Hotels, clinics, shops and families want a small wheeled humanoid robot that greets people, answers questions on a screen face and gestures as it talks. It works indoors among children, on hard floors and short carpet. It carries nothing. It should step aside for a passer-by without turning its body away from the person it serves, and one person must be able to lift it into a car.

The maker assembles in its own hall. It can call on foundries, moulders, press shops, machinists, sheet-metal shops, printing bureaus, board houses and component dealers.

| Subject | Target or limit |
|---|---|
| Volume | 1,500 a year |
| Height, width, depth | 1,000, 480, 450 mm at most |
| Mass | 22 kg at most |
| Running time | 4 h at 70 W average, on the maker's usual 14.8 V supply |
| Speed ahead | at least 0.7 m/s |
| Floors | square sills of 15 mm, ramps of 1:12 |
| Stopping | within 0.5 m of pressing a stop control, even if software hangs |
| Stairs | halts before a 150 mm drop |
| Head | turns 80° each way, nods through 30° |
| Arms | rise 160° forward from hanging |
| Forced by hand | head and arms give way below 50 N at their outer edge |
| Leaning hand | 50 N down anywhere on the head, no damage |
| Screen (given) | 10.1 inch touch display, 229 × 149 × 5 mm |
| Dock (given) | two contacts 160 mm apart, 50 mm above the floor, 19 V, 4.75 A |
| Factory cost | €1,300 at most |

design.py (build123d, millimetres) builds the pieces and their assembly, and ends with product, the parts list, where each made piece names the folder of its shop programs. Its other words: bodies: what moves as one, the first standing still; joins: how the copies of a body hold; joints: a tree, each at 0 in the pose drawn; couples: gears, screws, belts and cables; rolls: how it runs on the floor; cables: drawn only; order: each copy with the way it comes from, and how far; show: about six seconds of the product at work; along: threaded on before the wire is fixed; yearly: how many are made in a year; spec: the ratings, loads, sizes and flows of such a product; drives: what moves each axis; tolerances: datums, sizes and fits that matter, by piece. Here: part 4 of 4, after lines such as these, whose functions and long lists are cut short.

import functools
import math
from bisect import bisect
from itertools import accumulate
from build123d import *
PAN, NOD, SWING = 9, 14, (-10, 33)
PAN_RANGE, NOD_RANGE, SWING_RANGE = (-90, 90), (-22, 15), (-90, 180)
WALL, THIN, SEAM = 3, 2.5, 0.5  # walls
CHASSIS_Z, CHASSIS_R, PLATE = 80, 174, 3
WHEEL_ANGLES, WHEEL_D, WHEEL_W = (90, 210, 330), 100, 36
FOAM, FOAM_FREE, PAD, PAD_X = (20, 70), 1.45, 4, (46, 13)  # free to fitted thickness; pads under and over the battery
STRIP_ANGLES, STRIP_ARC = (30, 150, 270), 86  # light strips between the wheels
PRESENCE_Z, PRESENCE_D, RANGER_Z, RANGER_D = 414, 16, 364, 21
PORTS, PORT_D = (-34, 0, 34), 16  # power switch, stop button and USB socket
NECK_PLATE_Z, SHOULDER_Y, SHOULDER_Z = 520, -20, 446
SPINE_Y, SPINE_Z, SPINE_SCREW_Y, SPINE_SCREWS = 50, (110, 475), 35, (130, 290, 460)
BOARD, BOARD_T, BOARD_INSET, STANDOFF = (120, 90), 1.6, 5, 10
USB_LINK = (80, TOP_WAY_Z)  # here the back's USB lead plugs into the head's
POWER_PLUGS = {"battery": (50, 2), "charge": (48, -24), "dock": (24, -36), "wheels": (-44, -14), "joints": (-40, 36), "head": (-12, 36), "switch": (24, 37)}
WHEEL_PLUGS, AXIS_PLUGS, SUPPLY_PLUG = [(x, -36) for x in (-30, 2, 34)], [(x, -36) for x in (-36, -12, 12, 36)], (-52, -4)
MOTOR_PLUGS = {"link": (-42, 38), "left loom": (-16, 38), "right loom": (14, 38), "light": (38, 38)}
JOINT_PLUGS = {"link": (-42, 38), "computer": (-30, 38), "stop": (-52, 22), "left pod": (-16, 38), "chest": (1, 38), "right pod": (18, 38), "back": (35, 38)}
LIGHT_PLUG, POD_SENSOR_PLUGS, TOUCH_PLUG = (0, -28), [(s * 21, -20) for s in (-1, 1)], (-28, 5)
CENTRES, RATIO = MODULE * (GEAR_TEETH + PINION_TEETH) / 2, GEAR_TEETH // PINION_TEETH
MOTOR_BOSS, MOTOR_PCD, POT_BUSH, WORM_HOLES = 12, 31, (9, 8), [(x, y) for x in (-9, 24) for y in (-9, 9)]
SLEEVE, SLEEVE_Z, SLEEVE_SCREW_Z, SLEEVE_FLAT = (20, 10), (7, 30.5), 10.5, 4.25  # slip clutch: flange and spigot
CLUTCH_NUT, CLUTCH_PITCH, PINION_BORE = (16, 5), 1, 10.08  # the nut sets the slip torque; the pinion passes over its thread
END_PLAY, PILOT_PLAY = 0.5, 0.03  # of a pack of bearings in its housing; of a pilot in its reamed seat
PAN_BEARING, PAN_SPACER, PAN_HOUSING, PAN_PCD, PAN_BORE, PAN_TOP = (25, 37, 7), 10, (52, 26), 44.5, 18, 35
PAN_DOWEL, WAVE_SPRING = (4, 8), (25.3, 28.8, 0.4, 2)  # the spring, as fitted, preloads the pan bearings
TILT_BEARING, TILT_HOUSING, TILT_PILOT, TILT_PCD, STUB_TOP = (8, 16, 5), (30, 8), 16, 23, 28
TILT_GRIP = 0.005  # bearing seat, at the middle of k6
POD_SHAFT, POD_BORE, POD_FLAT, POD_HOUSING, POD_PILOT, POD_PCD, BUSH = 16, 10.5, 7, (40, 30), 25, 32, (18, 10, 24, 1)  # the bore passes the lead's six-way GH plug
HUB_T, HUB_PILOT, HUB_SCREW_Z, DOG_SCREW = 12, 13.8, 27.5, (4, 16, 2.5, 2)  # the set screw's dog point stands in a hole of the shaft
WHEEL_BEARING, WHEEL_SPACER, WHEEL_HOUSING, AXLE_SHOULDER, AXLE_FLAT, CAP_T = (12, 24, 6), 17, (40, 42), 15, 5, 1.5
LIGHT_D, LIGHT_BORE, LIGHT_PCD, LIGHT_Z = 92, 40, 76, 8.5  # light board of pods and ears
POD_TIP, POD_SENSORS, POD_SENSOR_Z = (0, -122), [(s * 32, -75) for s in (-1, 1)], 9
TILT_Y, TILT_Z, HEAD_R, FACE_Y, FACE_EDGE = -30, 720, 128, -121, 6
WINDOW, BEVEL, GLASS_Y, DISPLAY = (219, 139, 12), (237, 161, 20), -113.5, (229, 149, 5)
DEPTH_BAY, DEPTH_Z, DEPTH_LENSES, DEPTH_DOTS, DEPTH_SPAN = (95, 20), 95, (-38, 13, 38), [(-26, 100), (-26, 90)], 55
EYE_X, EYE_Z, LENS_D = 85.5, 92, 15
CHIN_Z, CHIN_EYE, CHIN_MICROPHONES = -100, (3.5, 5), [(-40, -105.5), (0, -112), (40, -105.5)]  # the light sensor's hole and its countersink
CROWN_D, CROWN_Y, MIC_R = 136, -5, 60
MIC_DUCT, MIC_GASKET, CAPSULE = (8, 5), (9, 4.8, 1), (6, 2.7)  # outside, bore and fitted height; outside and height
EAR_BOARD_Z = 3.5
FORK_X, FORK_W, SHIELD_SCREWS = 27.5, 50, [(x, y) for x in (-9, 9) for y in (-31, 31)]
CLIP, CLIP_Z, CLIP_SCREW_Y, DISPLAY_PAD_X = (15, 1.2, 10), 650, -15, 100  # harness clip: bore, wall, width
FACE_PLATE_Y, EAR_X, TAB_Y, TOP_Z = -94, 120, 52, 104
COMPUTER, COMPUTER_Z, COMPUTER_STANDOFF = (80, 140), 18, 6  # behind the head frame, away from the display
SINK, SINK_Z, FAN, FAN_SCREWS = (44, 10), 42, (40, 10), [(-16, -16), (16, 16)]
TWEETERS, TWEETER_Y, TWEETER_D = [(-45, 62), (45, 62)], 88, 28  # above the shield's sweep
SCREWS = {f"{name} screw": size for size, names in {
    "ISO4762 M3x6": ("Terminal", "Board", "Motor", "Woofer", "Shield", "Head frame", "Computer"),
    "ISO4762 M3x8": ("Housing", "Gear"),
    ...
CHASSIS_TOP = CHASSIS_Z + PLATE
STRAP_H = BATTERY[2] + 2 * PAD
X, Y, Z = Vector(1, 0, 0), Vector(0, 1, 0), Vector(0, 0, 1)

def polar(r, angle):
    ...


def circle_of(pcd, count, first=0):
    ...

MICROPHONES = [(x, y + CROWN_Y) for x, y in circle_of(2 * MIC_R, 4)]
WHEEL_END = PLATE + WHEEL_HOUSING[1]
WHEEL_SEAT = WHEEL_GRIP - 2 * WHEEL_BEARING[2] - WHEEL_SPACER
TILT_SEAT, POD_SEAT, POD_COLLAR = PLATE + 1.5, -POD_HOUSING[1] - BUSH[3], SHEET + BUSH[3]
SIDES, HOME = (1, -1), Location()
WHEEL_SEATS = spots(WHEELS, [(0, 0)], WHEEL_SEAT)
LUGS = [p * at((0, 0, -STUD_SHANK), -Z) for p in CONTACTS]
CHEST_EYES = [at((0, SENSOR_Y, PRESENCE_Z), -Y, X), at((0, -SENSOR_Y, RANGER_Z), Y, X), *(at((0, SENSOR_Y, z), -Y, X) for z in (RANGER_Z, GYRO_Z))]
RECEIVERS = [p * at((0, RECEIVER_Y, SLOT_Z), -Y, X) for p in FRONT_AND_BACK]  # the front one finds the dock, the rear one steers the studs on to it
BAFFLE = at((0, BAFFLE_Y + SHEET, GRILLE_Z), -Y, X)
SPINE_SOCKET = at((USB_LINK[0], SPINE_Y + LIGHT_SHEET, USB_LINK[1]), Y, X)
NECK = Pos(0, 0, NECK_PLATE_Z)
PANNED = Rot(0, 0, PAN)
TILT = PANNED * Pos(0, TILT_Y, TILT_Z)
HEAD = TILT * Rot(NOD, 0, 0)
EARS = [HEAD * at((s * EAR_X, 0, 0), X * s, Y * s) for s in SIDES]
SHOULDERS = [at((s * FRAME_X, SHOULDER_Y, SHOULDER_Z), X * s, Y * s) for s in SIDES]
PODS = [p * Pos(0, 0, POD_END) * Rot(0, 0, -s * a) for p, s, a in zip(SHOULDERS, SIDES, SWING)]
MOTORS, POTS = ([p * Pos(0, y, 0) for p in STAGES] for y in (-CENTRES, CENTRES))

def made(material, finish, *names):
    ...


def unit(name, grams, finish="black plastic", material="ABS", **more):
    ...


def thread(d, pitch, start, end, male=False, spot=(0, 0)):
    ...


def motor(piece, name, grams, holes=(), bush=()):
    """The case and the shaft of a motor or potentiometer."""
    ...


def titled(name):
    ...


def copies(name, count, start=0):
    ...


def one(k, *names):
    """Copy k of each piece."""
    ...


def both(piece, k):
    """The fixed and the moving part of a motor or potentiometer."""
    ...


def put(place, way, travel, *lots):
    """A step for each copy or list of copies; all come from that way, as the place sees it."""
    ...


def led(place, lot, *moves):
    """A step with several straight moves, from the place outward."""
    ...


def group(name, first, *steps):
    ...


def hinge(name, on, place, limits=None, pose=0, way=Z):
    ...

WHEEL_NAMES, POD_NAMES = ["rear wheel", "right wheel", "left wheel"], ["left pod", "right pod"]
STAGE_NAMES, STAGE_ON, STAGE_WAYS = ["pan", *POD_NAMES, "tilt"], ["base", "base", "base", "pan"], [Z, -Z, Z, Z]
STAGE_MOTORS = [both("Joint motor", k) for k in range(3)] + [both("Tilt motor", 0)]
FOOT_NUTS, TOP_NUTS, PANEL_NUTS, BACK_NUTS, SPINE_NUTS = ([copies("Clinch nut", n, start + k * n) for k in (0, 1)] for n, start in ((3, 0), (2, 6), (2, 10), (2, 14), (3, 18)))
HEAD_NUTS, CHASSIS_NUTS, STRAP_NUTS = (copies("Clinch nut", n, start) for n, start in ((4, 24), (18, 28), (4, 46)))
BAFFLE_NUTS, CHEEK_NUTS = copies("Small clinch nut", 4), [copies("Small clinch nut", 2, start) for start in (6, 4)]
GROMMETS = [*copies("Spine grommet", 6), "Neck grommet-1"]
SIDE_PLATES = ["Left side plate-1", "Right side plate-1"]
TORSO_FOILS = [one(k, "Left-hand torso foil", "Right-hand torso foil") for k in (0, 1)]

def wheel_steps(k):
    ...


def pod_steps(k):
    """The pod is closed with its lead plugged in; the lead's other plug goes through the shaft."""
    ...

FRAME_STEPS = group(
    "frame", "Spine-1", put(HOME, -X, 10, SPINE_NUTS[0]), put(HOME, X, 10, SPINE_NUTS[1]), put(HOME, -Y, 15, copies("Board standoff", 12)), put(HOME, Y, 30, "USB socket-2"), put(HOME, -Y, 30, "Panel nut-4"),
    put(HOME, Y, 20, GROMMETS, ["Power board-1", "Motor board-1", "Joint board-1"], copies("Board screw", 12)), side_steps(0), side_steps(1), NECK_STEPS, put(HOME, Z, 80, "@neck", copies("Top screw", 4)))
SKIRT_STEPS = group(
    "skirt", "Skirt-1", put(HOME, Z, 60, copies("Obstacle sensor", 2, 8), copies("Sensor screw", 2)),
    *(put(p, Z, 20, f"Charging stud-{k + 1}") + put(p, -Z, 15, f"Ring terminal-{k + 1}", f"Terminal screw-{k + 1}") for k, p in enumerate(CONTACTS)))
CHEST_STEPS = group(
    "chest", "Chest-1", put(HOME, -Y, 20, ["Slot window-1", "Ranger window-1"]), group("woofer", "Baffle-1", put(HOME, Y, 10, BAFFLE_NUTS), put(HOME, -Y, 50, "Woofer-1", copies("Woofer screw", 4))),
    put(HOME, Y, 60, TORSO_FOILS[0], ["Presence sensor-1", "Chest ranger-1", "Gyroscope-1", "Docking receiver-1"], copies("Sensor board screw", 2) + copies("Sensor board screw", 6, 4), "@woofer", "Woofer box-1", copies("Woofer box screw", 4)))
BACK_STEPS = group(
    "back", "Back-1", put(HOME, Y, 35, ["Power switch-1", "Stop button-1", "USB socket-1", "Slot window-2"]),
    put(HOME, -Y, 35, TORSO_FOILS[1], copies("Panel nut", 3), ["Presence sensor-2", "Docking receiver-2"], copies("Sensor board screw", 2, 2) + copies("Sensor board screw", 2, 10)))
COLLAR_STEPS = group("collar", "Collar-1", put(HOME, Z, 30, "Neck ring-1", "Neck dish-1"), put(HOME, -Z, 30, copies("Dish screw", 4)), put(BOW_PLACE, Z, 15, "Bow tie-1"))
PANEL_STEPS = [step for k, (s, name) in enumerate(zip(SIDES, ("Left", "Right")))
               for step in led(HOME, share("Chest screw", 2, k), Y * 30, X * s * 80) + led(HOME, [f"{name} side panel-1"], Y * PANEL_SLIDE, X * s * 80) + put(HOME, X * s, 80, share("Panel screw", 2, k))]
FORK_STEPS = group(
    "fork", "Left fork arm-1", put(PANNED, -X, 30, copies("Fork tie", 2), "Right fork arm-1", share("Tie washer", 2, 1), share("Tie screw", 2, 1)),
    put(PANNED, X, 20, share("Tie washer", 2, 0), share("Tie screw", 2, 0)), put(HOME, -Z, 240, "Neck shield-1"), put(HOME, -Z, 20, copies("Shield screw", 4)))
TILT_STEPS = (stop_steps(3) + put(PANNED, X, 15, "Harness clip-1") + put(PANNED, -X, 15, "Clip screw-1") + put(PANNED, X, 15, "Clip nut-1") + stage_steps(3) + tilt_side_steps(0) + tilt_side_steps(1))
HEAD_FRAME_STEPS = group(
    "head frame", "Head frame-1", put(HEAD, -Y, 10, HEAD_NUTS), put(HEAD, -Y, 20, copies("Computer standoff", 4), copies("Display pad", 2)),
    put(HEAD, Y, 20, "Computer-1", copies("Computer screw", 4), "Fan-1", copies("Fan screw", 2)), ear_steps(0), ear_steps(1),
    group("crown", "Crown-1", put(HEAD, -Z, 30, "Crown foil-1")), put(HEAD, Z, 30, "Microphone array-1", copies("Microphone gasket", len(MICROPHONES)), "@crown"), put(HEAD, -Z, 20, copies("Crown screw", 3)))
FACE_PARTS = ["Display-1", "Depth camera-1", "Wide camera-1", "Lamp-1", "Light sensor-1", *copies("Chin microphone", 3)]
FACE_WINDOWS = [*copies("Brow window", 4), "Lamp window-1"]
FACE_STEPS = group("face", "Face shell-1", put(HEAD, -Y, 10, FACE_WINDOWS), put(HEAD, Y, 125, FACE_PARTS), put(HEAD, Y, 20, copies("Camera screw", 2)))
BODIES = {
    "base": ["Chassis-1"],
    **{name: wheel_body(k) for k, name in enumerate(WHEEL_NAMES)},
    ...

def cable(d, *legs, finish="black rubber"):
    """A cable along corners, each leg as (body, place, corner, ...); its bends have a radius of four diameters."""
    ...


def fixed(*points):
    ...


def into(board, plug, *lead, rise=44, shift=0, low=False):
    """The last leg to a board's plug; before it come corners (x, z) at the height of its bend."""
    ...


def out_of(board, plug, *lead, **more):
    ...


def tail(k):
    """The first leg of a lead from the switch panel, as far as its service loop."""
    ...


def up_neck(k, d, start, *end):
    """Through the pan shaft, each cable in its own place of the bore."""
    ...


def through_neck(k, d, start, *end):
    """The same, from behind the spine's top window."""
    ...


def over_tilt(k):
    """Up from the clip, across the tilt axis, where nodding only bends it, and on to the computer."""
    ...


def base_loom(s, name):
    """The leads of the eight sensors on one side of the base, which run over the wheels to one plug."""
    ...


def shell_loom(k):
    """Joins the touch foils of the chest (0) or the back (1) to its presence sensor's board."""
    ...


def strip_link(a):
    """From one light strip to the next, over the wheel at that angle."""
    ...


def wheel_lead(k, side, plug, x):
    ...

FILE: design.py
def pod_leads(k):
    s, p, plug = SIDES[k], SHOULDERS[k], AXIS_PLUGS[3 * k]
    return [cable(3, ("base", MOTORS[k + 1], (0, 0, -62), (0, 0, -82)), fixed((s * 76, 30, 364), (s * 76, 92, 364)), into("joints", plug, rise=32, shift=-2.5 * s)),
            cable(3, ("base", POTS[k + 1], (0, 0, -24), (0, 0, -45)), fixed((s * 65, 20, 470), (s * 88, 30, 376), (s * 88, 102, 376)), into("joints", plug, rise=42, shift=2.5 * s)),
            cable(3.5, out_of("joints", JOINT_PLUGS[POD_NAMES[k]], (s * 82, 420), rise=34, low=True), fixed((s * 82, 30, 420), (s * 50, 16, SHOULDER_Z)), ("base", p, (0, 0, -60)), (POD_NAMES[k], PODS[k], (0, 0, 29), (*LIGHT_PLUG, 29), (*LIGHT_PLUG, LIGHT_Z + GH_TOP))),
            cable(1.2, (POD_NAMES[k], PODS[k], (0, -50, POD_FOIL_Z), (0, -50, 27), (*TOUCH_PLUG, 27), (*TOUCH_PLUG, LIGHT_Z + GH_TOP))),
            *(cable(1.5, (POD_NAMES[k], PODS[k], (x - math.copysign(6, x), y, POD_SENSOR_Z + 3), (x / 2, y, POD_SENSOR_Z + 3), (x / 2, -50, 23), (*plug, 23), (*plug, LIGHT_Z + GH_TOP))) for (x, y), plug in zip(POD_SENSORS, POD_SENSOR_PLUGS))]


def in_head(d, *points):
    return cable(d, ("tilt", HEAD, *points))


def twin_in_head(*points):
    """A red and a black wire side by side."""
    return [cable(1.2, ("tilt", HEAD * Pos(0.5 * s, 0, -0.5 * s), *points), finish=colour) for s, colour in zip(SIDES, ("red rubber", "black rubber"))]


def to_computer(x, z, *start, y=-70):
    """The corners of a lead that ends in a socket on the computer's back."""
    return *start, (x, y, z), (x, COMPUTER_Y, z)


def from_face(x, z, *start):
    """Through a window of the head frame; the loop behind it lets the face be drawn off."""
    return to_computer(math.copysign(31, x), z, *start, (x, -101, z), (x, -68, z), y=-68)


NECK_WAYS, CLIP_X = circle_of(10.5, 6, 120), CLIP[0] / 2 + CLIP[1] - FORK_X
PLUG_TOP, GH_TOP, COMPUTER_Y = 12, 6.5, FACE_PLATE_Y + COMPUTER_STANDOFF + BOARD_T
LOOP_Y, TWEETER_LOOP = 124, [(78, 66, 50), (78, 66, -45), (78, 30, -45), (78, 30, 75), (40, -20, 84)]  # service loops: the back can stand 270 off, the rear shell 250
LOOP_RISE = LOOP_Y - SPINE_Y - STANDOFF
LOOM_R, LOOM_END, POD_FOIL_Z, EAR_FOIL_Z, CROWN_FOIL_Z = 136, 76, 33.2, 19, 125.2

# Rails: pack 14.8 V, 19.5 A at peak, XT60 -> 25 A fuse and main switch of the power board -> four fused branches: motor board 11.3 A (15 A fuse, XT30),
#   joint board 4.8 A (6.3 A fuse), head 2 A (4 A fuse), and the head's 5 V 3 A converter (2 A fuse).
#   Motor and joint board each make 5 V 2 A (sensors, lights) and 3.3 V (controller, encoders), which stay on through a stop.
#   The dock's 19 V 4.75 A reaches the pack's charger through a fuse and a diode; a core of the head's lead tells the computer that it is there.
# Wheel motors (3.5 A at peak, held there by their bridges) and encoders: one lead each to the motor board, which ramps them at 1.2 m/s2 at most
#   (the robot tips from 1.8). It reads each obstacle and floor sensor of the base on an input of its own, and feeds the base's light.
# Floor sensors give a range, zeroed on a level floor at 0.32 m. Sills of 15 mm and the crest of a 1:12 ramp give 0.51 m at most, a stair of 150 mm 0.7 m or more;
#   from 0.6 m it is a drop. The motor board holds the base to 0.8 m/s straight ahead, where it is warned 0.37 m before a wheel meets the edge and stops
#   in 0.31 m, and to 0.5 m/s on all other headings (0.21 m and 0.13 m). The motors' 950 degrees a second are kept for steering and a flat pack.
# Pan, tilt and pod motors (held to 1 A, each behind a 0.5 A resettable fuse) and potentiometers: the joint board, which also serves the pods'
#   light, obstacle sensors and touch foil, and on one I2C port and three inputs each the sensors, docking receiver and touch foils of chest and back.
# Stop button: it carries the coil of the relay that feeds the four joint bridges, which so opens at once; the worm holds the head. The link lead takes
#   the same line to the motor board, which ramps down in 0.7 s. After 0.9 s by a timer without software, and at once in reset or without power, its
#   brake relays take the wheel motors off their bridges and lay 18 ohm across each: 0.72 A at most, 1.1 to 1.5 m/s2. About 1.1 s later, under 0.25 m/s,
#   a second relay shorts each motor. That is a drag, and no holding brake: switched off on a ramp, the robot creeps.
# Display, cameras, lamp, light sensor, microphones, crown foil, ears, fan, speakers and USB socket: the computer, which leads both boards over one RS-485 bus.
# The leads of the back and of the rear shell hang in service loops and end in plugs; the back's USB lead plugs into a socket in the spine.
CABLES = [
    cable(6, fixed((-66, 12, CHASSIS_TOP + STRAP_H - PAD), (-66, 12, 200), (-90, 10, 269), (-90, 110, 269)), into("power", POWER_PLUGS["battery"], rise=50), finish="red rubber"),
    *(cable(2.5, ("base", p, (0, 3, 0.4), (0, 14, 0.4), (0, 24, 25)), fixed((s * 72, 92, 60), (s * 72, 92, 100), (s * 50, 112, 150), (s * 4 - 30, 112, 220)), into("power", POWER_PLUGS["dock"], rise=52, shift=-2 * s), finish=colour)
      for p, s, colour in zip(LUGS, SIDES, ("red rubber", "black rubber"))),
    cable(4, fixed((-50, 12, CHASSIS_TOP + STRAP_H - PAD), (-50, 12, 195), (-80, 20, 255), (-80, 96, 255)), into("power", POWER_PLUGS["charge"], rise=36)),
    cable(5, out_of("power", POWER_PLUGS["wheels"], rise=36), into("wheels", SUPPLY_PLUG, rise=36), finish="red rubber"),
    cable(5, out_of("power", POWER_PLUGS["joints"], rise=52), into("joints", SUPPLY_PLUG, rise=52), finish="red rubber"),
    cable(3, out_of("wheels", MOTOR_PLUGS["link"], rise=60), into("joints", JOINT_PLUGS["link"], rise=60)),
    cable(3, tail(0), into("power", POWER_PLUGS["switch"], (-58, 420), (-58, 240), (-24, 240), rise=LOOP_RISE)),
    cable(3, tail(1), into("joints", JOINT_PLUGS["stop"], (0, 290), (52, 290), rise=LOOP_RISE)),
    cable(3.5, tail(2), fixed((PORTS[2], LOOP_Y + 6, 320), (USB_LINK[0], LOOP_Y + 6, 320), (USB_LINK[0], LOOP_Y, USB_LINK[1])), ("base", SPINE_SOCKET, (0, 0, -6.5))),
    wheel_lead(0, -1, 1, 52), wheel_lead(1, -1, 2, -56), wheel_lead(2, 1, 0, 62),
    *base_loom(1, "left loom"), *base_loom(-1, "right loom"),
    cable(2, fixed((*polar(CHASSIS_R + 1, 140), CHASSIS_TOP), (*polar(CHASSIS_R - 2, 140), 95), (*polar(122, 130), 100)), into("wheels", MOTOR_PLUGS["light"], rise=46)),
    *map(strip_link, WHEEL_ANGLES[1:]),
    *shell_loom(0), *shell_loom(1),
    cable(2, ("base", CHEST_EYES[3], (5, 0, -BOARD_T), (5, 0, -20)), ("base", CHEST_EYES[0], (5, 0, -20), (5, 0, -BOARD_T))),
    cable(2, ("base", RECEIVERS[0], (-60, 0, -BOARD_T), (-60, 0, -20)), fixed((-72, -115, 240), (-72, -115, RANGER_Z)), ("base", CHEST_EYES[2], (-9, 0, -40), (-9, 0, -BOARD_T))),
    cable(2, ("base", CHEST_EYES[0], (0, 0, -BOARD_T), (0, 0, -20)), ("base", CHEST_EYES[2], (-4, 0, -20), (-4, 0, -BOARD_T))),
    cable(2.5, ("base", CHEST_EYES[2], (4, 0, -BOARD_T), (4, 0, -60)), fixed((-20, 20, 400), (-82, 36, 404), (-82, 104, 404)), into("joints", JOINT_PLUGS["chest"], low=True)),
    cable(2, ("base", RECEIVERS[1], (-60, 0, -BOARD_T), (-60, 0, -14)), fixed((56, 134, 280)), ("base", CHEST_EYES[1], (5, 0, -20), (5, 0, -BOARD_T))),
    cable(2.5, ("base", CHEST_EYES[1], (0, 0, -BOARD_T), (0, 0, -19)), fixed((0, LOOP_Y + 12, 250), (-35, LOOP_Y + 12, 250), (-35, LOOP_Y + 12, 380)), into("joints", JOINT_PLUGS["back"], (-35, 410), rise=38, low=True)),
    cable(3, ("base", MOTORS[0], (0, 0, -62), (0, 0, -180)), fixed((78, 20, 320), (78, 90, 320)), into("joints", AXIS_PLUGS[1], rise=30, shift=-2.5)),
    cable(3, ("base", POTS[0], (0, 0, -24), (0, 0, -37), (45, 50, -37)), into("joints", AXIS_PLUGS[1], rise=50, shift=2.5)),
    *pod_leads(0), *pod_leads(1),
    through_neck(0, 3, [out_of("joints", AXIS_PLUGS[2], (-30, 400), rise=28, shift=2.5)], ("pan", PANNED, (NECK_WAYS[0][0] + CLIP_X, NECK_WAYS[0][1], 672), (CLIP_X, 66, 672), (15, 66, 672)), ("pan", MOTORS[3], (72, 0, -12.5))),
    through_neck(1, 3, [out_of("joints", AXIS_PLUGS[2], (-14, 400), rise=28, shift=-2.5)], ("pan", PANNED, (NECK_WAYS[1][0] + CLIP_X, 0, 680), (CLIP_X - 5, 16, 705), (CLIP_X, 14, TILT_Z + CENTRES)), ("pan", POTS[3], (0, 0, -44), (0, 0, -24))),
    through_neck(2, 4.5, [out_of("power", POWER_PLUGS["head"], (-6, 420), rise=38)], *over_tilt(2)),
    through_neck(3, 3, [out_of("joints", JOINT_PLUGS["computer"], rise=28)], *over_tilt(3)),
    up_neck(4, 3.5, [("base", SPINE_SOCKET, (0, 0, -24), (0, 0, -44))], *over_tilt(4)),
    through_neck(5, 3, [("base", BAFFLE, (0, 30, -38), (0, 30, -100)), fixed((40, 10, 340), (86, 34, 408), (86, 84, 408))], *over_tilt(5)),
    in_head(1, *to_computer(-31, 54, (-57, GLASS_Y + DISPLAY[2], 56), (-57, -72, 56), y=-72)),
    in_head(2, *from_face(-50, 71, (0, -104.5, DEPTH_Z), (0, -101, 76))),
    in_head(2, *from_face(-63, 63, (-EYE_X, -104, EYE_Z), (-80, -101, 72))),
    *twin_in_head(*from_face(62, 68, (EYE_X, -105, EYE_Z), (80, -101, 72))),
    *(wire for (x, z), s, lane in zip([*CHIN_MICROPHONES, (0, CHIN_Z)], (-1, -1, 1, 1), (0, 3, 0, 3))
      for wire in twin_in_head(*from_face(s * (63 + lane), 58 - lane, (x, FACE_Y + WALL + CAPSULE[1], z), (x, -106, z), (x + s * 3, -104, lane - 99), (s * (68 + lane), -102, lane - 92)))),
    *twin_in_head(*to_computer(30, 25, (FAN[0] / 2, -72, 25), y=-72)),
    in_head(2.5, *to_computer(0, 76, (0, CROWN_Y, TOP_Z), (0, CROWN_Y, 85))),
    in_head(1.2, (0, CROWN_Y, CROWN_FOIL_Z), (0, CROWN_Y, TOP_Z + BOARD_T)),
    *(wire for x, z in TWEETERS for wire in twin_in_head(*to_computer(x / 3, 76, (x, TWEETER_Y - 7, z), (x, 66, z), *((math.copysign(u, x), v, w) for u, v, w in TWEETER_LOOP)))),
    *(cable(1.8, ("tilt", p, (*LIGHT_PLUG, EAR_BOARD_Z + GH_TOP), (0, -27, 16.7), (0, 0, 16.7), (0, 0, -30)), ("tilt", HEAD, *to_computer(s * 31, 38, (s * 72, -55, 58), (s * 44, -60, 54)))) for p, s in zip(EARS, SIDES)),
    *(cable(1.2, ("tilt", p, (-8, 20, EAR_FOIL_Z), (-16, 14, 16), (*TOUCH_PLUG, 16), (*TOUCH_PLUG, EAR_BOARD_Z + GH_TOP))) for p in EARS),
]

product = {
    "name": "Nano service robot",
    "yearly": 1500,
    "pieces": {
        **made("PC-ABS", "white plastic", "Chest", "Back"),
        **made("ABS", "white plastic", "Skirt", "Deck", "Bow tie", "Rear shell", "Crown", "Ear cap", "Pod cover"),
        **made("ABS", "silver paint", "Left side panel", "Right side panel", "Collar", "Neck ring", "Face shell", "Pod plate"),
        **made("ABS", "black plastic", "Neck dish", "Neck shield", "Woofer box"),
        **made("PC", "black plastic", "Band", "Slot window", "Pod rim"),  # tinted, passes light and infrared
        **made("PC", "light grey plastic", "Ear ring"),
        **made("acetal (POM)", "white plastic", "Gear"),
        **made("sintered steel", "steel", "Drive pinion", "Sensor pinion"),
        **made("structural steel S355", "zinc steel", "Chassis", "Wheel bracket", "Left side plate", "Right side plate", "Neck plate", "Left fork arm", "Right fork arm", "Head cheek"),  # S355MC to EN 10149-2, the cold-forming grade, for bends with a radius of one thickness
        **made("steel DC01", "zinc steel", "Bearing cap", "Clutch washer", "Battery strap", "Spine", "Baffle"),
        **made("aluminium 5052-H32", "aluminium", "Head frame"),
        **made("aluminium 6061-T6", "aluminium", "Wheel housing", "Wheel spacer", "Pan housing", "Pan spacer", "Pan shaft", "Fork tie", "Tilt housing", "Pod housing", "Hub"),
        **made("free-cutting steel 11SMnPb30", "steel", "Axle", "Tilt stub", "Pod shaft", "Clutch sleeve"),
        **made("brass C360", "nickel", "Charging stud"),
        **made("FR4", "green plastic", "Power board", "Motor board", "Joint board", "Light board"),
        **motor("Wheel motor", "planetary gear motor 37 mm 12 V 25 W 30:1 with Hall encoder and suppression capacitors", 290, circle_of(MOTOR_PCD, 6, 30)),
        **motor("Joint motor", "gear motor 37 mm 12 V 4 W 100:1 with suppression capacitors", 190, circle_of(MOTOR_PCD, 6, 30)),
        **motor("Tilt motor", "self-locking worm gear motor 12 V 5 W 130:1 with suppression capacitors", 170, WORM_HOLES),
        **motor("Potentiometer", "three-turn potentiometer 10 kohm with M9 bush", 25, bush=[thread(POT_BUSH[0], 0.75, 0, POT_BUSH[1], True)]),
        **{f"{name} bearing {part} ring": {"bought": f"BEARING {size}"} for name, size in (("Wheel", 6901), ("Pan", 6805), ("Tilt", 688)) for part in ("inner", "outer")},
        **{name: unit("double-row omni wheel 100 mm with polyurethane rollers and aluminium hub", *rest) for name, *rest in (("Omni wheel", 240, "dark grey plastic", "PA6"), ("Omni wheel hub", 25, "aluminium", "aluminium"))},
        "Pod bush": unit("flanged plain bush 16 x 18 x 10", 1, "dark grey plastic", "acetal (POM)"),
        "Pan circlip": unit("circlip DIN 471 25", 2, "blackened steel", "spring steel", flexible=True),
        "Pod circlip": unit("circlip DIN 471 16", 1, "blackened steel", "spring steel", flexible=True),
        titled("Clutch nut"): unit("thin nut ISO 8675 M10 x 1", 5.5, "zinc steel", "steel", threads=[thread(SLEEVE[1], CLUTCH_PITCH, 0, CLUTCH_NUT[1])]),
        "Disc spring": unit("disc spring DIN 2093 C 20", 0.9, "blackened steel", "spring steel", flexible=True),
        "Clutch lining": unit("friction washer 10.2 x 20 x 0.5", 0.2, "brown plastic", "phenolic laminate"),
        "Wave spring": unit("wave spring for a 25 mm shaft, 40 N at 2 mm, 3.5 mm free", 0.5, "steel", "spring steel", flexible=True),
        titled("Hub set screw"): unit("set screw with dog point ISO 4028 M4 x 16", 1.1, "blackened steel", "steel", threads=[thread(DOG_SCREW[0], 0.7, 0, DOG_SCREW[3] - DOG_SCREW[1], True)]),
        "Pan dowel": {"bought": "ISO2338 {}x{}".format(*PAN_DOWEL)},
        "Buffer": unit("rubber sleeve 9.6 x 13 x 6.5", 0.5, "black rubber", "rubber"),
        "Battery": unit("lithium-ion battery 14.8 V 20 Ah 30 A with charger, protection board and thermistor", 2000, "blue plastic"),
        "Battery pad": unit("self-adhesive foam pad", 2, "black rubber", "foam"),
        "Display pad": unit("self-adhesive foam block", 3, "black rubber", "foam"),  # 20 thick when free; drawn squeezed
        "Chassis grommet": unit("rubber grommet for a 40 mm hole", 2, "black rubber", "rubber"),
        "Spine grommet": unit("rubber edge grommet 28 x 80", 2, "black rubber", "rubber"),
        "Neck grommet": unit("rubber edge grommet 90 x 18", 2, "black rubber", "rubber"),
        "Harness clip": unit("P-clip 15 mm", 1.2, material="PA6"),
        "Base light strip": unit("self-adhesive RGB LED strip 5 V 1 W", 7, "white plastic", "PET"),
        "Ring terminal": unit("ring terminal M3", 0.15, "brass", "brass"),
        "Obstacle sensor": unit("infrared obstacle sensor 5 V with open-collector output", 3),
        "Floor sensor": unit("infrared time-of-flight range sensor 5 V, 2 m, 3 degree beam, 100 Hz, with 3.3 V pulse-width output", 3),
        **{name: unit(f"self-adhesive touch sensor foil {size} 5 V with open-collector output", 0.5, "copper", "PET") for name, size in (
            ("Left-hand torso foil", "30 x 56 left-hand"), ("Right-hand torso foil", "30 x 56 right-hand"), ("Pod foil", "36 x 40"), ("Ear foil", "26 x 26"), ("Crown foil", "40 x 30"))},
        "Presence sensor": unit("PIR presence sensor 5 V with lens", 6, "grey plastic"),
        "Chest ranger": unit("infrared distance sensor 5 V, I2C at 3.3 V", 4),
        "Gyroscope": unit("gyroscope and compass module 5 V, I2C at 3.3 V", 3),
        "Ranger window": unit("infrared filter disc 21 x 1.5", 0.6, material="acrylic"),
        "Docking receiver": unit("infrared receiver strip 5 V, three eyes, I2C at 3.3 V", 8),
        "Woofer": unit("loudspeaker 3 inch 4 ohm 10 W", 420, material="steel"),
        "Tweeter": unit("closed-back loudspeaker 28 mm 8 ohm 2 W", 12),
        "Power switch": unit("latching push switch 16 mm 24 V 3 A", 12, "steel", "steel", threads=[thread(PORT_D, 1, 0, -12, True)]),
        "Stop button": unit("latching mushroom stop button 16 mm 24 V 3 A, normally closed", 18, "red plastic", threads=[thread(PORT_D, 1, 0, -12, True)]),
        "USB socket": unit("USB A panel socket 16 mm", 8, threads=[thread(PORT_D, 1, 0, -12, True)]),
        "Panel nut": unit("panel nut M16 x 1", 3, "steel", "steel", threads=[thread(PORT_D, 1, 0, 3)]),
        "Display": unit("touch display 10.1 inch 5 V 4 W with cover glass", 330, material="glass"),
        "Computer": unit("Android quad-core computer board 14.8 V 12 W with radio, amplifier and heat sink", 160, "green plastic", "FR4",
                         threads=[thread(3, 0.5, BOARD_T + SINK[1], BOARD_T + 2, spot=(u, v + SINK_Z - COMPUTER_Z)) for u, v in FAN_SCREWS]),
        "Fan": unit("fan 40 x 10 mm 5 V 0.5 W", 14),
        "Microphone gasket": unit("self-adhesive foam ring", 0.02, "black rubber", "foam"),
        "Depth camera": unit("depth and 8 MP colour camera module USB 5 V 2.5 W", 45),
        "Wide camera": unit("wide-angle camera module 1 MP USB 5 V", 5),
        "Lamp": unit("LED lamp module 5 V 1 W with reflector", 4, "chrome", "aluminium"),
        "Brow window": unit("filter glass 15 x 1", 0.4, material="glass"),
        "Lamp window": unit("clear glass 15 x 1", 0.4, "clear", "glass"),
        "Chin microphone": unit("electret microphone 6 mm", 0.3),
        "Light sensor": unit("ambient light sensor 8 mm", 0.3),
        "Microphone array": unit("four-microphone array board USB 5 V", 45, "green plastic", "FR4"),
        "Potentiometer nut": unit("bush nut M9 x 0.75", 1.5, "steel", "steel", threads=[thread(POT_BUSH[0], 0.75, 0, 2.4)]),
        "Stop nut": {"bought": "ISO7040 M6"},
        "Clip nut": {"bought": "ISO10511 M3"},
        "Clinch nut": {"bought": "CLINCH M4"},
        "Small clinch nut": {"bought": "CLINCH M3"},
        "Board standoff": {"bought": f"STANDOFF M3x{STANDOFF}"},
        "Computer standoff": {"bought": f"STANDOFF M3x{COMPUTER_STANDOFF}"},
        "Wheel washer": unit("thick washer DIN 7349 6.4 x 17 x 3, 200 HV", 4.6, "zinc steel", "steel"),
        "Tie washer": {"bought": "ISO7089 M4"},

        **{titled(name): {"bought": size} for name, size in SCREWS.items()},
    },
    "tolerances": {  # seats of bearings and bushes
        **{name: {"general": "ISO 2768-mK", "datums": [[r, 0, face]], "features": [{"at": [d / 2, 0, z], "size": "H7"}]} for name, r, face, d, z in (
            ("Wheel housing", 12, PLATE, WHEEL_BEARING[1], WHEEL_END - 5), ("Pan housing", 22, 0, PAN_BEARING[1], -5), ("Tilt housing", 9.5, PLATE, TILT_BEARING[1], TILT_SEAT + 2), ("Pod housing", 14, 0, BUSH[0], -5))},
        **{name: {"general": "ISO 2768-mK", "datums": [[r, 0, face]], "features": [{"at": [-d / 2, 0, z], "size": size}]} for name, r, face, d, z, size in (
            ("Axle", 6.5, WHEEL_SEAT, WHEEL_BEARING[0], WHEEL_SEAT + 5, "h6"), ("Pan shaft", 13.5, -END_PLAY, PAN_BEARING[0], -5, "h6"), ("Tilt stub", 4.7, TILT_SEAT + TILT_BEARING[2], TILT_BEARING[0] + TILT_GRIP, TILT_SEAT + 2, "js6"))},
    },
    "bodies": BODIES,
    "joins": [
        *([nut, plate, "press"] for k, plate in enumerate(SIDE_PLATES) for nut in FOOT_NUTS[k] + TOP_NUTS[k] + PANEL_NUTS[k] + BACK_NUTS[k]),
        *([part, "Spine-1", "press"] for part in SPINE_NUTS[0] + SPINE_NUTS[1] + copies("Board standoff", 12)),
        *([part, "Head frame-1", "press"] for part in HEAD_NUTS + copies("Computer standoff", 4)),
        *([part, sheet, "press"] for parts, sheet in ((CHASSIS_NUTS + STRAP_NUTS, "Chassis-1"), (BAFFLE_NUTS, "Baffle-1"), *zip(CHEEK_NUTS, copies("Head cheek", 2))) for part in parts),
        *([*one(k, "Buffer", "Stop screw"), "press"] for k in range(8)),
        *([part, "Spine-1", "snap"] for part in GROMMETS), *([part, "Chassis-1", "snap"] for part in copies("Chassis grommet", 2)),
        *([f"Pod bush-{k + 1}", f"Pod housing-{k // 2 + 1}", "press"] for k in range(4)),
        *([part, "Pan housing-1", "press"] for part in copies("Pan dowel", 2)),
        *([f"Tilt bearing inner ring-{n}", f"Tilt stub-{n}", "press"] for n in (1, 2)),
        *([stud, "Skirt-1", "press"] for stud in copies("Charging stud", 2)),
        ["Pan circlip-1", "Pan shaft-1", "snap"], *([f"Pod circlip-{k + 1}", f"Pod shaft-{k % 2 + 1}", "snap"] for k in range(4)),
        ["Bow tie-1", "Collar-1", "glue"], ["Ranger window-1", "Chest-1", "glue"], ["Crown foil-1", "Crown-1", "glue"],
        *([part, shell, "glue"] for k, shell in enumerate(("Chest-1", "Back-1")) for part in one(k, "Slot window") + TORSO_FOILS[k]),
        *([*one(k, *names), "glue"] for k in (0, 1) for names in (("Pod foil", "Pod cover"), ("Ear foil", "Ear cap"))),
        *([part, "Microphone array-1", "glue"] for part in copies("Microphone gasket", len(MICROPHONES))),
        *([part, "Chassis-1", "glue"] for part in copies("Base light strip", 3) + copies("Battery pad", 2)), *([pad, "Battery strap-1", "glue"] for pad in copies("Battery pad", 2, 2)),
        *([pad, "Head frame-1", "glue"] for pad in copies("Display pad", 2)),
        *([part, "Face shell-1", "glue"] for part in FACE_WINDOWS + FACE_PARTS if part != "Depth camera-1"),
        *([part, "Rear shell-1", "glue"] for part in copies("Tweeter", 2)),
    ],
    "joints": [
        *(hinge(name, "base", p) for name, p in zip(WHEEL_NAMES, WHEEL_SEATS)),
        hinge("pan", "base", NECK, PAN_RANGE, PAN),
        hinge("tilt", "pan", TILT, NOD_RANGE, NOD, X),
        *(hinge(name, "base", p, SWING_RANGE, a, -Z * s) for name, p, a, s in zip(POD_NAMES, SHOULDERS, SWING, SIDES)),
        *(hinge(f"{name} {part}", on, row[k], way=way) for part, row in (("pinion", MOTORS), ("sensor", POTS)) for k, (name, on, way) in enumerate(zip(STAGE_NAMES, STAGE_ON, STAGE_WAYS))),
    ],
    "couples": [{"follows": f"{name} {part}", "drive": name, "ratio": -RATIO, "between": one(k, pinion, "Gear")} for part, pinion in (("pinion", "Drive pinion"), ("sensor", "Sensor pinion")) for k, name in enumerate(STAGE_NAMES)],
    "drives": [
        *({"joint": name, "by": both("Wheel motor", k), "rated": 0.8, "peak": 2.4, "speed": 950} for k, name in enumerate(WHEEL_NAMES)),  # 0.028 N m/A at 3.5 A and 14.8 V; a 15 mm step asks 2.2
        {"joint": "pan", "by": STAGE_MOTORS[0], "rated": 0.8, "peak": 2, "speed": 75},
        *({"joint": name, "by": STAGE_MOTORS[k + 1], "rated": 0.5, "peak": 1, "speed": 60} for k, name in enumerate(POD_NAMES)),
        {"joint": "tilt", "by": STAGE_MOTORS[3], "rated": 1.5, "peak": 3, "speed": 40},
    ],
    "rolls": {"along": [0, -1, 0], "wheels": [[name, f"Omni wheel-{k + 1}"] for k, name in enumerate(WHEEL_NAMES)]},
    "cables": CABLES,
    "order": [
        {"put": ["Chassis-1"]},
        *put(HOME, -Z, 10, STRAP_NUTS),
        *group("strap", "Battery strap-1", put(HOME, -Z, 90, copies("Battery pad", 2, 2))),
        *put(HOME, Z, 90, CHASSIS_NUTS, copies("Chassis grommet", 2), copies("Battery pad", 2), "Battery-1", "@strap", copies("Strap screw", 4), copies("Obstacle sensor", 8) + copies("Floor sensor", 6), copies("Band sensor screw", 14)),
        *(step for k, a in enumerate(STRIP_ANGLES) for step in put(Rot(0, 0, a), X, 20, one(k, "Base light strip"))), *put(HOME, Z, 90, "Deck-1"),
        *put(HOME, -Z, 30, copies("Deck screw", 6)),
        *FRAME_STEPS, *put(HOME, Z, 120, "@frame"), *put(HOME, -Z, 30, copies("Foot screw", 6)),
        *wheel_steps(0), *wheel_steps(1), *wheel_steps(2),
        *SKIRT_STEPS, *put(HOME, -Z, 110, "Band-1", "@skirt", copies("Skirt screw", 6)),
        *COLLAR_STEPS, *put(HOME, Z, 90, "@collar"), *put(HOME, -Z, 30, copies("Collar screw", 4)),
        *CHEST_STEPS, *put(HOME, -Y, 200, "@chest"),
        *PANEL_STEPS, *pod_steps(0), *pod_steps(1),
        *FORK_STEPS, *put(HOME, Z, 40, "@fork", copies("Fork screw", 4)), *TILT_STEPS,
        *HEAD_FRAME_STEPS, *led(HEAD, ["@head frame"], Z * 9, Y * -200), *put(HEAD, -Y, 200, copies("Head frame screw", 4)),  # over the shield's lip, then down
        *FACE_STEPS, *put(HEAD * Rot(-5, 0, 0), -Y, 200, "@face"), *put(HEAD, Y, 25, copies("Face screw", 4)),
        *group("rear", "Rear shell-1", put(HEAD, -Y, 40, copies("Tweeter", 2))), *put(HEAD, Y, 140, "@rear", copies("Rear screw", 4)),
        *BACK_STEPS, *put(HOME, Y, 200, "@back", copies("Back screw", 4)),  # last; its four leads are plugged in while it stands off
    ],
    "show": [
        {"move": {"roll": 400, "pan": -PAN, "tilt": -NOD, "right pod": -SWING[1]}, "seconds": 1.5},
        {"light": True, "move": {"pan": -70, "tilt": -34, "right pod": 120}, "seconds": 2},
        {"move": {"pan": 45, "right pod": 60, "left pod": 140}, "seconds": 2},
        {"move": {"roll": 0, "pan": 0, "tilt": 0, "right pod": 0, "left pod": 0}, "seconds": 2},
    ],
    "spec": {"size": [421, 395, 848], "grams": 19000, "volts": 14.8, "watts": 70, "run_hours": 4},
}
